Electricians who look after distribution boards and service boxes need a replaceable NH00 fuse link, 80 A class gG, to protect cables against overload and short circuit. It is used once. Trained staff push it edgewise into the sprung jaws of a standard base, and pull it out with an insulated handle while the base is live. They must see from the end and from the front whether it has operated, and the end signal must also work a small switch.

It serves indoors, behind a cover, at up to 40 °C, and has to satisfy IEC 60269. About 300,000 are needed a year. The base and handle are fixed, so their interface sizes are given.

| Subject | Target or limit |
|---|---|
| Supply and breaking capacity | 500 V AC, 50 Hz, 120 kA |
| Overload | carries 100 A for 2 h; opens within 2 h at 128 A |
| Fast operation | within 5 s at 425 A, 0.1 s at 1,100 A |
| Loss at 80 A | at most 7.5 W |
| Contact blades | 78.5 ±1.5 mm over both ends; 6 ±0.2 mm thick, 15 mm wide |
| Handle lugs, one at each end | 2 mm thick; 45 ±1.5 mm between inner faces, 49 ±1.5 mm over outer faces; T-head 10 mm wide on a 6 mm neck that admits a 2.5 mm catch plate |
| Lug grip edge | 35 ±0.8 mm in front of the blades' rear edge |
| Body with fixings, before operation, without lug necks and heads | at most 54 long, 30 wide, 48 mm deep; at most 15 mm behind the blades' rear edge |
| Handle pull | 250 N over both lugs |
| End signal | travel at least 5 mm, at least 1 N at the end; stays captive |
| Creepage between ends, once open | at least 14 mm |
| Mass | at most 200 g |

The designer's answer:

**What the link must survive**

Three cases govern the design. At 80 A it must stay cool. At 128 A it must open slowly but surely. At 120 kA it must put out an arc at 500 V, whose peak is 500 × √2 = 707 V, without bursting. The handle adds a pull of 125 N on each lug. In the layout, x runs from the handle side (minus) to the rear, and z runs along the blades.

**Shell and current path**

1. **An open ceramic tube with two end plates.** A pot with one closed end would save a gasket, but its far joint would lie about 40 mm down an 18 mm wide cavity. With both ends open, the conductor is welded outside and passed through. The body is steatite, 45.3 × 29.5 × 43.2 mm, which insulates and stands the heat of the arc. Quartz sand, 0.022 litres of 0.2 to 0.5 mm grains, cools and quenches the arc.

2. **A quarter turn locks the blades.** Each copper blade has a foot 22 mm in diameter with flats 17 mm apart. Lengthwise, it passes the 18 mm cavity with 0.5 mm each side. Turned, it overlaps each side wall by 2 mm and lies in a round seat. The flats also leave the filling port clear.

3. **Lug and end plate are one piece.** The handle fixes the lug at 2 mm thick, so the whole plate is 2 mm. Aluminium 5052-H32 makes the pair weigh about 13 g. In steel they would weigh about 38 g and take the link to 205 g, over the limit. The 6 × 2 mm neck carries 125 / 12 = 10 MPa. A pressed rib stiffens the lug.

4. **The plate grips the blade.** The blade's root is 15.3 mm over its rounded ends, in a 15.2 mm slot. This press fit stops the blade turning back, passes the handle's pull to it and closes the indicator's circuit.

**Breaking both kinds of fault**

5. **Four rows of necks in one strip.** The copper strip is 10 × 0.15 mm. Three 2.3 mm holes leave (10 − 6.9) × 0.15 = 0.47 mm² in each row. At roughly 100,000 A²s/mm⁴ to heat and melt copper, a row needs about 22,000 A²s. Two rows would each have to build 354 V of arc to match the supply's peak; four need 177 V each.

6. **Tin for the slow fault.** A tin bead lies in a V-groove between the middle rows. It melts near 230 °C and dissolves the copper under it, so the strip parts well below copper's own melting point. A kink near one end takes up length errors without pulling on the necks.

**One movement, two signals**

7. **One flag serves both views.** A second sprung indicator at the front would need its own wire and spring. The spring used here is 7 mm long when compressed, as deep as the whole front wall. Instead, the end flag has a leg that runs down a channel behind a 5 mm window. Before operation the red leg fills the window; after a 6 mm rise its tip is 0.5 mm clear above it.

8. **A taut wire holds the spring.** A 0.2 mm nickel-chromium wire lies in parallel with the strip. At about 1.3 Ω against 0.9 mΩ, it carries 80 × 0.0009 / 1.3 = 0.06 A. Once the strip opens, the supply voltage melts it. The spring alone stresses it to 3.4 N / 0.0314 mm² = 108 MPa. The spring gives about 0.29 N/mm: 3.4 N at 11.5 mm compression and 1.6 N at 5.5 mm.

9. **The flag catches itself.** Its paddle is 8 mm wide. The plate's 8.6 mm slot is offset by 1.5 mm, so the paddle passes when shifted aside on the bench. In the body the channel centres it, and one shoulder catches 1.2 mm under the plate, or 0.9 mm with the paddle's side play in the channel taken up.

**Making 300,000 a year**

- Body: extruded, so cavity, channel and screw holes share one section. Window, seats and chamfers are cut before firing; ends and seats are ground afterwards.
- End plates: stamped in shared progressive tools; the flag slot's punch is drawn back for the bottom plate.
- Gaskets: die-cut aramid sheet, with webs at least 2 mm wide.
- Blades: cold-extruded copper with an upset foot, then silver-plated.
- Element: punched and bent in one progressive die.
- Cup and retainer: deep-drawn brass, with 0.2 mm walls and generous radii.
- Fill plug: deep-drawn aluminium, 0.3 mm thick.
- Plug: cold-headed brass with knurls.
- Indicator wire: headed and cut from the spool, then bent as it is fitted.
- Flag: moulded in red flame-retardant PA6, on its side, with a slide for the socket.
- Spring: coiled from 0.4 mm stainless wire.
- Bought: eight ST2.9 × 13 hardened tapping screws, the tin preform and the sand.

**Closing it from the top down**

1. Weld the element to both feet and melt in the tin.
2. Pass this through the body and turn the body a quarter turn while a jig holds both blades.
3. Fix the cup in the top plate by swelling and beading it.
4. Drop the wire into the retainer, then press in the plug and press on the flag.
5. Add the spring. Lead wire and paddle through the top plate and centre the flag.
6. Fit the top gasket and this cover, press the plate onto the blade's root and drive four screws.
7. Hold the flag on the cup, draw the wire taut from the open end, braze it to the foot and fold its tail aside.
8. Fit the bottom gasket, plate and screws.
9. Shake in the sand, then swell and bead the fill plug.
10. Measure resistance, weigh and mark.

**Verdict on each target**

- 500 V, 120 kA: to be tested. The wall between channel and cavity is only 2.65 mm; an estimated 15 MPa arises in the ceramic for each MPa inside. Each MPa over the gasket's opening also loads each screw with about 680 / 4 = 170 N, and the threads bite only 0.2 mm into ceramic.
- 100 A and 128 A: to be tested. The tin is estimated to reach 180 °C at 100 A, about 50 °C short of melting.
- 425 A and 1,100 A: to be tested; estimates are 0.8 s and 0.06 s.
- Loss: 80² × 0.00089 Ω = 5.7 W with the estimated hot resistance; to be tested.
- Blades: met, 78.5 mm overall, 6 mm thick and 15 mm wide.
- Lugs: spans met, 44 mm inside, 48 mm outside and 49.6 mm over the ribs; room for the catch plate met. The neck is 3.5 mm long with 0.5 mm corner radii, which leaves 3.5 − 2 × 0.5 = 2.5 mm straight for a 2.5 mm catch plate. On a 2.7 mm neck the plate would go home only if its slot cleared the neck by 0.2 mm each side. Hold in the handle is missed: the head is only 7.5 mm long, so it gives less hold to a handle made for a longer one. A link that slips off over a live base can cause an arc, so before release the head must be lengthened to suit the handle, whose grip has to be measured first.
- Grip edge: met, 35.5 mm.
- Body: met for length (52.8 mm), width (29.5 mm, or 29.8 with 1% firing scatter) and depth (46.6 mm, or 46.9 at worst).
- Rear overhang: met, 14.55 mm nominal. With a 6 mm rear wall, firing scatter and seat play could bring it to about 15.1 mm. The wall is therefore 5.8 mm thick, which leaves 15.1 − 0.2 = 14.9 mm at worst.
- Pull of 250 N: to be tested. The neck has ample margin: 10 MPa, and a few times that at its corners, against a yield strength of about 190 MPa. The corners under the head are rounded by 0.5 mm, which leaves each flat 2 − 0.5 − 0.5 = 1 mm wide; rounding by 1.2 mm would leave only 0.3 mm.
- End signal: travel met at 6 mm, and the paddle's shoulder keeps the flag captive. Force is 1.6 N before friction; this and the jolt at the stop are to be tested.
- Creepage: met. The shortest path over the ceramic is 22 mm, between opposed screw tips in their holes.
- Mass: met, about 180 g: ceramic 86, blades 37, sand 36, plates 13, the rest 8.
- IEC 60269 as a whole, and service at 40 °C: to be tested.

The link isn't airtight, and only the jaws' friction holds it in the base.

The model doesn't yet include the longer head due before release.

design.py (build123d, millimetres) builds the pieces and their assembly, and ends with product, the parts list, where each made piece names the folder of its shop programs. Its other words: bodies: what moves as one, the first standing still; joins: how the copies of a body hold; joints: a tree, each at 0 in the pose drawn; holds_by: the pair that keeps a setting, or hand, or load; flexible: thin and springy; stops: copies that meet at the end of a range; springs: their two ends; order: each copy with the way it comes from, and how far; show: about six seconds of the product at work; stands: false if it is held, hung or bolted down; mounted: what a wall, door or bench holds; set: formed after fitting; carries: the load of its use; yearly: how many are made in a year; spec: the ratings, loads, sizes and flows of such a product; turn: leaves its place by turning; tools: tool points with their payload; fills: oil, gas, sand, potting or vacuum in a vessel, not drawn.

FILE: design.py
"""NH00 knife-blade fuse link, 80 A gG, 500 V, with an end flag and a front window."""
from math import radians, sqrt, tan

from build123d import *


# Faces that mate with an NH00 base and its replacement handle (IEC 60269-2)
LENGTH = 78.5
BLADE_W, BLADE_T, BLADE_R = 15, 6, 2.3
NOSE_L, NOSE_T, NOSE_R, NOSE_BLEND = 3.5, 3.4, 1.8, 6  # the rear edge tapers to part the base's jaws
LUG_GAP = 44  # between the lugs; the standard allows 43.5 to 46.5
LUG_GRIP = 35.5  # from the blade's rear edge to the lug's head; the standard allows 34.2 to 35.8
LUG_W, LUG_L, NECK_W, NECK_L, SHOULDER_W = 10, 7.5, 6, 3.5, 20.5  # the neck takes a handle's catch plate to 2.5 thick

# Body and gaskets
BODY_D, BODY_W, BODY_R, BODY_CHAMFER, WINDOW_D = 45.3, 29.5, 4.5, 0.3, 5
BODY_X = -0.6  # the standard lets the body stand 15 behind the blade at most
CAVITY_D, CAVITY_W, CAVITY_R = 32.5, 18, 7
CHANNEL_X, CHANNEL_D, CHANNEL_W, CHANNEL_R = -20, 2.2, 8.6, 0.6  # guides the flag's leg
SEAT_D = 22.2  # a round seat in each end centres a blade's foot
GASKET_T, GASKET_GAP = 0.5, 0.4  # as cut, and as clamped
OPENING_W, OPENING_R, NOTCH_W = 23, 9, 9.5  # the gasket clears foot and flag

# Hardened pan-head tapping screws ST2.9 x 13; they bite into three ribs of each hole, and flutes take the dust
SCREW_D, SCREW_L, TIP_D, TIP_L = 2.9, 13, 0.6, 2.3
HEAD_D, HEAD_H, HEAD_RIM = 5.5, 2.4, 1.1
RECESS_D, RECESS_H, LOBE_D = 2.8, 1.3, 0.9
SCREW_PITCH = (36.8, 21)
PILOT_D, PILOT_SINK, FLUTE_D, FLUTE_AT = 2.5, 3.4, 1, 1.1
CLEAR_D = 3.5  # the plate's holes take up 1% of scatter in the fired body

# End plates
PLATE_T, PLATE_D, PLATE_W, PLATE_R = 2, 44.3, 28.5, 3
LUG_R, NOTCH_R = 1.2, 0.5
RIB_X, RIB_L, RIB_W, RIB_H, RIB_R = -31, 15, 3.8, 0.8, 1.5  # it runs out at the lug's tip
SLOT_D, SLOT_W, SLOT_Y, SLOT_R = 2, 8.6, 1.5, 0.3  # wider on one side, to let the flag's paddle through
HATCH_PITCH, HATCH_W, HATCH_H = 1.2, 1, 0.1  # crosshatch of the flattening die
PORT_X, PORT_D, PORT_SINK = -12.5, 5.8, 6.6  # the cup's hole; in the bottom plate the sand port
FIT, BLADE_PLAY = 0.1, 0.2  # interference of the press fits; play of a blade in its slot
SWELL = 0.2  # cup and fill plug are swelled to fill their holes and beaded out behind the plates

# Current path
FOOT_D, FOOT_FLATS, FOOT_T = 22, 17, 2  # passes the cavity flats first, and a quarter turn lays it on its seat
NIP = 0.05  # the foot's top over the gasket, where the screws squeeze that most
ROOT_W = BLADE_W + BLADE_PLAY + FIT  # +-0.03, over two crowns that bite into the ends of the plate's slot (+0/-0.06)
ROOT_T, ROOT_LEAD, ROOT_TAPER = 4, 0.4, 20
STRIP_W, STRIP_T, STRIP_R, TAB_L = 10, 0.15, 0.3, 5
NECK_HOLE, NECK_PITCH, NECK_HOLES, ROW_PITCH, ROWS = 2.3, 3.35, 3, 8, 4  # 0.47 mm2 left in each row
GROOVE_H, BEAD_H = 1.5, 1.1  # square V for the tin
KINK_Z, KINK_H = 16, 1.2  # gives in length, so that the necks aren't pulled
FILL_T, FILL_H, FILL_FLANGE = 0.3, 4, 8.4

# Indicator
STROKE = 6
WIRE_D, WIRE_R, WIRE_HEAD_D, WIRE_HEAD_H = 0.2, 0.3, 0.45, 0.15
WIRE_LAP, WIRE_TAIL = 1.5, 8  # the braze on the bottom foot; the tail that draws the wire taut
WIRE_HOLE, FUNNEL = 0.3, 18  # less room beside the wire than a grain of sand; slope of the floors that lead it in
CUP_T, CUP_FLANGE = 0.2, 7.2
CUP_H = 7.6
SPRING_D, SPRING_WIRE, SPRING_COILS, SPRING_L, SPRING_FREE = 4.8, 0.4, 9, 7, 18.5  # 3.4 N armed, 1.6 N at the stop
RETAINER_D, RETAINER_H, RETAINER_FLANGE = 3.4, 5, 5
STEM_D, STEM_H, STEM_LEAD, PLUG_LEAD = 2.4, 1.2, 0.2, 0.8
FLAG_W, FLAG_H, FLAG_R, ARM_T, LEG_T = 5, 2, 0.3, 1.3, 1.5
BOSS_D, BOSS_TOP, BOSS_H = 6, 4.9, 1.6
CROWN_X, KNEE_H, VENT_X, VENT_L, VENT_W = -3, 0.5, -0.8, 3, 1
PADDLE_W, PADDLE_LEAD = 8, 1

# Levels and places
MID = LENGTH / 2
BODY_L = LUG_GAP - 2 * GASKET_GAP
PLATE_IN = MID + LUG_GAP / 2
PLATE_OUT = PLATE_IN + PLATE_T
BLADE_Z = PLATE_IN + NIP
BLADE_L = LENGTH - BLADE_Z
STRIP_L = 2 * (BLADE_Z - FOOT_T - MID)
FOOT_Z = MID - STRIP_L / 2
SLOPE = tan(radians(FUNNEL))
CUP_TOP = PLATE_OUT + CUP_T
CUP_TIP = CUP_TOP - CUP_H - SLOPE * PORT_D / 2
SPRING_Z = CUP_TOP - CUP_H + CUP_T - SLOPE * (PORT_D - CUP_T - SPRING_D) / 2
RETAINER_TOP = SPRING_Z + SPRING_L + CUP_T
WIRE_Z = RETAINER_TOP - RETAINER_H + CUP_T - SLOPE * (RETAINER_D - CUP_T - WIRE_HEAD_D) / 2
WIRE_X = -PORT_X - (FOOT_FLATS + WIRE_D) / 2
PLUG_R = (RETAINER_D + FIT) / 2 - CUP_T
PLUG_L = CUP_TOP - WIRE_Z - WIRE_HEAD_H
SCREW_PLACES = [(BODY_X + p.position.X, p.position.Y) for p in GridLocations(*SCREW_PITCH, 2, 2)]
HANGING = (Align.CENTER, Align.CENTER, Align.MAX)
STANDING = (Align.CENTER, Align.CENTER, Align.MIN)


def mirrored(half):
    return half + [(x, -y, r) for x, y, r in reversed(half)]


# Outlines, as corners (x, y, radius)
LUG_X = BLADE_W / 2 - LUG_GRIP
PLATE_FRONT = BODY_X - PLATE_D / 2
PLATE_OUTLINE = mirrored([
    (PLATE_FRONT + PLATE_D, PLATE_W / 2, PLATE_R), (PLATE_FRONT, PLATE_W / 2, PLATE_R), (PLATE_FRONT, SHOULDER_W / 2, NOTCH_R),
    (LUG_X + NECK_L, SHOULDER_W / 2, LUG_R), (LUG_X + NECK_L, NECK_W / 2, NOTCH_R), (LUG_X, NECK_W / 2, NOTCH_R),
    (LUG_X, LUG_W / 2, NOTCH_R), (LUG_X - LUG_L, LUG_W / 2, LUG_R)])
GASKET_OUTLINE = mirrored([
    (PLATE_FRONT + PLATE_D, PLATE_W / 2, PLATE_R), (PLATE_FRONT, PLATE_W / 2, PLATE_R),
    (PLATE_FRONT, NOTCH_W / 2, NOTCH_R), (CHANNEL_X + CHANNEL_D / 2, NOTCH_W / 2, NOTCH_R)])

# Middle lines, as corners: the element's (y, z) from the top, and the wire's (x, y, z) from under its head
STRIP_END = (STRIP_L - STRIP_T) / 2
ELEMENT_PATH = [(TAB_L, STRIP_END), (0, STRIP_END), (0, KINK_Z + KINK_H), (-KINK_H, KINK_Z), (0, KINK_Z - KINK_H),
                (0, GROOVE_H), (GROOVE_H, 0), (0, -GROOVE_H), (0, -STRIP_END), (TAB_L, -STRIP_END)]
WIRE_PATH = [(0, 0, 0), (0, 0, CUP_TIP - WIRE_Z), (WIRE_X, 0, FOOT_Z - WIRE_Z),
             (WIRE_X, 0, FOOT_Z - WIRE_LAP - WIRE_Z), (WIRE_X, WIRE_TAIL, FOOT_Z - WIRE_LAP - WIRE_Z)]


def blade_outline(play=0):
    """Section of a blade, or with play of its slot."""
    w, t = (BLADE_W + play) / 2, (BLADE_T + play) / 2
    return mirrored([(w, (NOSE_T + play) / 2, NOSE_R), (w - NOSE_L, t, NOSE_BLEND), (-w, t, BLADE_R)])


def rounded(corners):
    with BuildSketch(mode=Mode.PRIVATE) as shape:
        Polygon(*[(x, y) for x, y, _ in corners], align=None)
        for x, y, r in corners:
            fillet(shape.vertices().sort_by_distance((x, y, 0))[0], r)
    return shape.sketch


def make_body(stock=0):
    """The window opens into the flag's channel only; a wall parts that from the sand."""
    with BuildPart() as body:
        with BuildSketch():
            with Locations((BODY_X, 0)):
                RectangleRounded(BODY_D, BODY_W, BODY_R)
        extrude(amount=BODY_L / 2 + stock, both=True)
        chamfer(body.edges().filter_by(Plane.XY), BODY_CHAMFER + stock)
        with BuildSketch():
            RectangleRounded(CAVITY_D, CAVITY_W, CAVITY_R)
            with Locations((CHANNEL_X, 0)):
                RectangleRounded(CHANNEL_D, CHANNEL_W, CHANNEL_R)
            with Locations(*SCREW_PLACES):
                Circle(PILOT_D / 2)
                with PolarLocations(FLUTE_AT, 3):
                    Circle(FLUTE_D / 2)
        extrude(amount=BODY_L, both=True, mode=Mode.SUBTRACT)
        with Locations(Rotation(), Rotation(180, 0, 0)), Locations((0, 0, BODY_L / 2 + stock)):
            Hole(SEAT_D / 2 - stock, (BODY_L - STRIP_L) / 2)
            with Locations(*SCREW_PLACES):
                CounterSinkHole(PILOT_D / 2, PILOT_SINK / 2 + stock, PILOT_D, counter_sink_angle=90)
        with BuildSketch(Plane.YZ.offset(CHANNEL_X)):
            Circle(WINDOW_D / 2)
        extrude(amount=-BODY_D, mode=Mode.SUBTRACT)
    return body.part


def plate_blank(flag_slot):
    with BuildSketch(mode=Mode.PRIVATE) as blank:
        add(rounded(PLATE_OUTLINE))
        add(rounded(blade_outline(BLADE_PLAY)), mode=Mode.SUBTRACT)
        with Locations(*SCREW_PLACES):
            Circle(CLEAR_D / 2, mode=Mode.SUBTRACT)
        with Locations((PORT_X, 0)):
            Circle(PORT_D / 2, mode=Mode.SUBTRACT)
        if flag_slot:
            with Locations((CHANNEL_X, SLOT_Y)):
                RectangleRounded(SLOT_D, SLOT_W, SLOT_R, mode=Mode.SUBTRACT)
    return blank.sketch


def ribbed_sheet():
    """Sheet with the lug's rib pressed outward."""
    with BuildPart(mode=Mode.PRIVATE) as sheet:
        Box(3 * PLATE_D, 2 * PLATE_W, PLATE_T, align=STANDING)
        for level, mode in ((PLATE_T, Mode.ADD), (0, Mode.SUBTRACT)):
            with BuildSketch(Plane.XY.offset(level)), Locations((RIB_X, 0)):
                SlotOverall(RIB_L, RIB_W)
            extrude(amount=RIB_H, taper=45, mode=mode)
            fillet(sheet.edges().filter_by_position(Axis.Z, level + 0.9 * RIB_H, level + 1.1 * RIB_H).filter_by(Plane.XY), RIB_R)
    return sheet.part


def crosshatch(blank):
    """Shallow square pits on a diagonal grid, clear of the plate's edges, seats and lug."""
    with BuildPart(mode=Mode.PRIVATE) as pit:
        with BuildSketch() as mouth:
            Rectangle(HATCH_W, HATCH_W, rotation=45)
        loft([mouth.face(), Vertex(0, 0, -HATCH_H)], ruled=True)
    margin, count = 0.8 * HATCH_W, round((PLATE_D + PLATE_W) / HATCH_PITCH)
    with BuildSketch(mode=Mode.PRIVATE) as field:
        add(blank)
        split(bisect_by=Plane.YZ.offset(LUG_X + NECK_L / 2))
        offset(amount=-margin)
        with Locations(*SCREW_PLACES):
            Circle(HEAD_D / 2 + margin, mode=Mode.SUBTRACT)
        with Locations((PORT_X, 0)):
            Circle(CUP_FLANGE / 2 + margin, mode=Mode.SUBTRACT)
        with Locations((RIB_X, 0)):
            SlotOverall(RIB_L + 2 * margin, RIB_W + 2 * margin, mode=Mode.SUBTRACT)
    face = field.faces().sort_by(SortBy.AREA)[-1]
    grid = [p.position.rotate(Axis.Z, 45) for p in GridLocations(HATCH_PITCH, HATCH_PITCH, count, count).local_locations]
    return Compound([Pos(p.X, p.Y, PLATE_T) * pit.solid() for p in grid if face.is_inside(p)])


def end_plate(flag_slot):
    blank = plate_blank(flag_slot)
    sheet, pits = ribbed_sheet(), crosshatch(blank)
    with BuildPart() as plate:
        extrude(blank, amount=2 * PLATE_T, dir=(0, 0, 1))
        add(sheet, mode=Mode.INTERSECT)
        with Locations((PORT_X, 0, PLATE_T)):
            CounterSinkHole(PORT_D / 2, PORT_SINK / 2, counter_sink_angle=90)
        add(pits, mode=Mode.SUBTRACT, clean=False)
    return plate.part


def make_top_plate():
    return end_plate(flag_slot=True)


def make_bottom_plate():
    return end_plate(flag_slot=False)


def make_gasket():
    with BuildPart() as gasket:
        with BuildSketch():
            add(rounded(GASKET_OUTLINE))
            RectangleRounded(CAVITY_D, OPENING_W, OPENING_R, mode=Mode.SUBTRACT)
            with Locations(*SCREW_PLACES):
                Circle(CLEAR_D / 2, mode=Mode.SUBTRACT)
        extrude(amount=GASKET_T)
    return gasket.part


def make_blade():
    """The end plate is pressed onto the root: it holds the foot on its seat in the body, and closes the indicator's circuit."""
    with BuildPart() as blade:
        with BuildSketch():
            SlotOverall(ROOT_W, ROOT_T)
        extrude(amount=PLATE_T)
        extrude(blade.faces().sort_by(Axis.Z)[-1], amount=ROOT_LEAD, taper=ROOT_TAPER)
        with BuildSketch():
            Circle(FOOT_D / 2)
            Rectangle(FOOT_FLATS, FOOT_D, mode=Mode.INTERSECT)
        extrude(amount=-FOOT_T)
        with BuildSketch():
            add(rounded(blade_outline()))
        extrude(amount=BLADE_L)
    return blade.part


def make_element():
    """Four rows of necks break a short circuit; the tin in the middle groove parts the strip on overload."""
    with BuildPart() as element:
        with BuildSketch(Plane.YZ):
            with BuildLine():
                FilletPolyline(*ELEMENT_PATH, radius=STRIP_R + STRIP_T / 2)
            trace(line_width=STRIP_T)
        extrude(amount=STRIP_W / 2, both=True)
        with BuildSketch(Plane.XZ), GridLocations(NECK_PITCH, ROW_PITCH, NECK_HOLES, ROWS):
            Circle(NECK_HOLE / 2)
        extrude(amount=STRIP_T, both=True, mode=Mode.SUBTRACT)
    return element.part


def make_solder_bead():
    root = GROOVE_H - STRIP_T / sqrt(2)
    with BuildPart() as bead:
        with BuildSketch(Plane.YZ) as section:
            Polygon((root - BEAD_H, -BEAD_H), (root, 0), (root - BEAD_H, BEAD_H), align=None)
            fillet(section.vertices().sort_by(Axis.X)[-1], STRIP_R)
        extrude(amount=STRIP_W / 2, both=True)
    return bead.part


def make_indicator_wire():
    """It hangs by its head in the retainer, and is brazed taut to a flat of the bottom foot; its tail is folded aside."""
    with BuildPart() as wire:
        with BuildLine():
            FilletPolyline(*WIRE_PATH, radius=WIRE_R)
        with BuildSketch():
            Circle(WIRE_D / 2)
        sweep()
        Cylinder(WIRE_HEAD_D / 2, WIRE_HEAD_H, align=STANDING)
    return wire.part


def drawn_cup(d, h, t, flange, funnel=False, beaded=False):
    """A flanged cup of even wall, the top of its flange at z = 0."""
    wall, floor, bead = (d - t) / 2, t / 2 - h, t / 2 + SWELL
    start = (WIRE_HOLE / 4, floor - SLOPE * (wall - WIRE_HOLE / 4)) if funnel else (0, floor)
    with BuildPart(mode=Mode.PRIVATE) as cup:
        with BuildSketch(Plane.XZ):
            with BuildLine():
                FilletPolyline(start, (wall, floor), (wall, -t / 2), (flange / 2, -t / 2), radius=2.5 * t)
            trace(line_width=t)
            if beaded:
                with Locations((wall, -t - PLATE_T - bead)):
                    Circle(bead)
                with Locations((wall - t, -t - PLATE_T - bead)):
                    Circle(bead, mode=Mode.SUBTRACT)
        revolve(axis=Axis.Z)
        if funnel:
            Hole(WIRE_HOLE / 2)
    return cup.part


def make_cup(beaded=True):
    return drawn_cup(PORT_D if beaded else PORT_D - FIT, CUP_H, CUP_T, CUP_FLANGE, funnel=True, beaded=beaded)


def make_retainer():
    return drawn_cup(RETAINER_D, RETAINER_H, CUP_T, RETAINER_FLANGE, funnel=True)


def make_fill_plug(beaded=True):
    return drawn_cup(PORT_D if beaded else PORT_D - FIT, FILL_H, FILL_T, FILL_FLANGE, beaded=beaded)


def make_spring():
    with BuildPart() as spring:
        Cylinder(SPRING_D / 2, SPRING_L, align=STANDING)
        Hole(SPRING_D / 2 - SPRING_WIRE)
    return spring.part


def make_plug():
    """Pressed home in the retainer, onto the wire's head."""
    with BuildPart() as plug:  # shank and stem are knurled, but drawn plain
        Cylinder(PLUG_R, PLUG_L, align=HANGING)
        chamfer(plug.edges().sort_by(Axis.Z)[0], PLUG_LEAD)
        Cylinder(STEM_D / 2, STEM_H, align=STANDING)
        chamfer(plug.edges().sort_by(Axis.Z)[-1], STEM_LEAD)
    return plug.part


def make_flag():
    """A boss on the plug, an arched arm, and a leg that shows in the window until the link has blown."""
    front, back = CHANNEL_X - PORT_X - LEG_T / 2, CHANNEL_X - PORT_X + LEG_T / 2
    tip, ledge = MID - STROKE / 2 - CUP_TOP, PLATE_IN - STROKE - CUP_TOP
    with BuildPart() as flag:
        with BuildSketch(Plane.XZ) as arm:
            with BuildLine():
                TangentArc((CROWN_X, FLAG_H), (front, KNEE_H), tangent=(-1, 0))
                Polyline((front, KNEE_H), (front, tip), (back, tip), (back, KNEE_H - ARM_T / 2))
                TangentArc((CROWN_X, FLAG_H - ARM_T), (back, KNEE_H - ARM_T / 2), tangent=(-1, 0))
                Polyline((CROWN_X, FLAG_H - ARM_T), (0, FLAG_H - ARM_T), (0, FLAG_H), (CROWN_X, FLAG_H))
            make_face()
            fillet(arm.vertices().sort_by_distance((front, KNEE_H, 0))[0], ARM_T)
        extrude(amount=FLAG_W / 2, both=True)
        with BuildSketch(Plane.XY.offset(FLAG_H)):
            Circle(FLAG_W / 2)
        extrude(amount=-ARM_T)
        fillet(flag.edges().filter_by(Plane.XZ).group_by(Axis.Z)[-1], FLAG_R)
        Cone(BOSS_D / 2, BOSS_TOP / 2, BOSS_H, align=STANDING)
        with BuildSketch(Plane.YZ.offset(front)) as paddle:  # the channel guides it, and keeps its shoulder under the top plate
            with Locations((0, (tip + ledge) / 2)):
                Rectangle(PADDLE_W, ledge - tip)
            chamfer(paddle.vertices().group_by(Axis.Y)[0], PADDLE_LEAD)
        extrude(amount=LEG_T)
        Cylinder((STEM_D - FIT) / 2, STEM_H, align=STANDING, mode=Mode.SUBTRACT)
        with BuildSketch(), Locations((VENT_X, 0)):
            SlotOverall(VENT_L, VENT_W)
        extrude(amount=FLAG_H, mode=Mode.SUBTRACT)
    return flag.part


def make_screw():
    with BuildPart() as screw:
        with BuildSketch(Plane.XZ):
            with BuildLine():
                Polyline((0, HEAD_H), (0, -SCREW_L), (TIP_D / 2, -SCREW_L), (SCREW_D / 2, TIP_L - SCREW_L), (SCREW_D / 2, 0), (HEAD_D / 2, 0), (HEAD_D / 2, HEAD_RIM))
                TangentArc((0, HEAD_H), (HEAD_D / 2, HEAD_RIM), tangent=(1, 0))
            make_face()
        revolve(axis=Axis.Z)
        with BuildSketch(Plane.XY.offset(HEAD_H)):  # six-lobe recess
            Circle(RECESS_D / 2)
            with PolarLocations(RECESS_D / 2, 6):
                Circle(LOBE_D / 2, mode=Mode.SUBTRACT)
        extrude(amount=-RECESS_H, mode=Mode.SUBTRACT)
    return screw.part


if __name__ == "__main__":
    bottom, top = Location((0, 0, LENGTH), (180, 0, 0)), Location()
    blade, gasket, screw = make_blade(), make_gasket(), make_screw()
    assembly = Compound(children=[
        Location((0, 0, MID)) * make_body(),  # Body-1
        Location((0, 0, PLATE_IN)) * make_top_plate(),  # Top plate-1
        bottom * Location((0, 0, PLATE_IN)) * make_bottom_plate(),  # Bottom plate-1
        *[end * Location((0, 0, PLATE_IN - (GASKET_T + GASKET_GAP) / 2)) * gasket for end in (bottom, top)],  # Gasket
        *[end * Location((0, 0, BLADE_Z)) * blade for end in (bottom, top)],  # Blade
        *[end * Location((x, y, PLATE_OUT)) * screw for end in (bottom, top) for x, y in SCREW_PLACES],  # Screw
        Location((0, 0, MID)) * make_element(),  # Element-1
        Location((0, 0, MID)) * make_solder_bead(),  # Solder bead-1
        Location((PORT_X, 0, WIRE_Z)) * make_indicator_wire(),  # Indicator wire-1
        Location((PORT_X, 0, CUP_TOP)) * make_cup(),  # Cup-1
        Location((PORT_X, 0, SPRING_Z)) * make_spring(),  # Spring-1
        Location((PORT_X, 0, RETAINER_TOP)) * make_retainer(),  # Retainer-1
        Location((PORT_X, 0, CUP_TOP)) * make_plug(),  # Plug-1
        Location((PORT_X, 0, CUP_TOP)) * make_flag(),  # Flag-1
        bottom * Location((PORT_X, 0, PLATE_OUT + FILL_T)) * make_fill_plug(),  # Fill plug-1
    ])

UP, DOWN = [0, 0, 1], [0, 0, -1]
product = {
    "name": "NH00 fuse link, 80 A gG, 500 V",
    "yearly": 300000,
    "pieces": {
        "Body": {"folder": "body", "material": "ceramic steatite", "finish": "#c4c09c ceramic"},
        "Top plate": {"folder": "top_plate", "material": "aluminium 5052-H32", "finish": "aluminium"},
        "Bottom plate": {"folder": "bottom_plate", "material": "aluminium 5052-H32", "finish": "aluminium"},
        "Gasket": {"folder": "gasket", "material": "aramid paper", "finish": "#2a281c plastic"},  # dark bonded aramid-fibre gasket sheet
        "Blade": {"folder": "blade", "material": "copper ETP", "finish": "silver"},
        "Element": {"folder": "element", "material": "copper ETP", "finish": "copper"},
        "Indicator wire": {"folder": "indicator_wire", "material": "nichrome", "finish": "stainless steel", "flexible": True, "set": True},
        "Cup": {"folder": "cup", "material": "brass C260", "finish": "brass", "set": True},
        "Spring": {"folder": "spring", "material": "stainless steel 304", "finish": "stainless steel"},
        "Retainer": {"folder": "retainer", "material": "brass C260", "finish": "brass"},
        "Plug": {"folder": "plug", "material": "brass C260", "finish": "brass"},
        "Flag": {"folder": "flag", "material": "PA6 V0", "finish": "#a8302c plastic"},
        "Fill plug": {"folder": "fill_plug", "material": "aluminium 3003-H14", "finish": "aluminium", "set": True},
        "Solder bead": {"bought": "lead-free solder preform Sn99Cu1, 10 long", "material": "tin", "finish": "tin", "grams": 0.1},  # drawn as melted in
        "Screw": {"bought": "TAPPING 2.9x13", "finish": "zinc steel"}},
    "bodies": {"link": ["Body-1"], "flag": ["Retainer-1", "Plug-1", "Flag-1"]},
    "joins": [
        ["Element-1", "Blade-1", "weld"], ["Element-1", "Blade-2", "weld"],  # spot welds on the silvered feet
        ["Indicator wire-1", "Blade-1", "solder"],  # a silver braze, heated by an electrode at the body's open end
        ["Solder bead-1", "Element-1", "solder"],  # melted into the groove
        ["Cup-1", "Top plate-1", "stake"], ["Fill plug-1", "Bottom plate-1", "stake"],  # beads swelled out behind the plates
        ["Blade-1", "Bottom plate-1", "press"], ["Blade-2", "Top plate-1", "press"],  # on the roots' crowns, before the screws go in
        ["Plug-1", "Retainer-1", "press"], ["Flag-1", "Plug-1", "press"]],  # both on knurls
    "joints": [{"name": "indicate", "type": "slide", "on": "link", "moves": "flag", "at": [PORT_X, 0, CUP_TOP], "axis": UP,
                "range": [0, STROKE], "holds_by": ["Indicator wire-1", "Retainer-1"]}],
    "stops": [{"joint": "indicate", "at": 0, "between": ["Flag-1", "Cup-1"]},
              {"joint": "indicate", "at": STROKE, "between": ["Flag-1", "Top plate-1"]}],
    "springs": [{"copy": "Spring-1", "from": ["link", [PORT_X, 0, SPRING_Z]], "to": ["flag", [PORT_X, 0, SPRING_Z + SPRING_L]]}],
    "carries": [{"on": ["Top plate-1", "Bottom plate-1"], "newtons": 250, "way": [-1, 0, 0]}],  # the handle pulls it from its base
    "fills": [{"in": "Body-1", "of": "quartz sand", "litres": 0.022}],  # shaken in through the port before the fill plug
    "order": [
        {"put": ["Element-1"]},
        {"put": ["Blade-1"], "from": DOWN, "travel": 10},
        {"put": ["Blade-2"], "from": UP, "travel": 10},
        {"put": ["Solder bead-1"], "from": [0, -1, 0], "travel": 10},
        {"put": ["Body-1"], "from": UP, "travel": 70, "turn": {"at": [0, 0, MID], "axis": UP, "angle": 90}},  # a jig holds both blades for the turn
        {"group": "plate", "steps": [{"put": ["Top plate-1"]}, {"put": ["Cup-1"], "from": UP, "travel": 15}]},
        {"group": "cover", "steps": [
            {"put": ["Retainer-1"]},  # it stands on an anvil while plug and flag are pressed on
            {"put": ["Indicator wire-1"], "from": UP, "travel": 60},
            {"put": ["Plug-1"], "from": UP, "travel": 15},
            {"put": ["Flag-1"], "from": UP, "travel": 35},
            {"put": ["Spring-1"], "from": DOWN, "travel": 60},
            {"put": ["@plate"], "path": [[0, 0, -STROKE], [0, -SLOT_Y, 0], [0, 0, -55]]}]},  # over wire and paddle, then to the middle
        {"put": ["Gasket-2"], "from": UP, "travel": 25},
        {"put": ["@cover"], "from": UP, "travel": 75},
        {"put": [f"Screw-{n}" for n in (5, 6, 7, 8)], "from": UP, "travel": 25},
        # Here the flag is held down on the cup, and the wire is drawn taut by its tail and brazed
        {"put": ["Gasket-1"], "from": DOWN, "travel": 25},
        {"put": ["Bottom plate-1"], "from": DOWN, "travel": 25},
        {"put": [f"Screw-{n}" for n in (1, 2, 3, 4)], "from": DOWN, "travel": 25},
        {"put": ["Fill plug-1"], "from": DOWN, "travel": 20}],
    "show": [{"move": {"indicate": 0}, "seconds": 1.5}, {"move": {"indicate": STROKE}, "seconds": 0.5}, {"move": {"indicate": STROKE}, "seconds": 4}],
    "stands": False, "mounted": ["Blade-1", "Blade-2"],  # gripped by the base's sprung jaws
    "spec": {"mates": [["Blade-1", "NH00 fuse"]],
             "swap": {"pull": [-1, 0, 0], "grip": "Top plate-1", "live": True, "tools": True},  # the insulated handle grips both plates' lugs
             "volts": 500, "amps": 80, "hz": 50, "ka": 120, "watts_lost": 5.7, "grams": 180,
             "hot": {"Element-1": 110}}}  # at 80 A
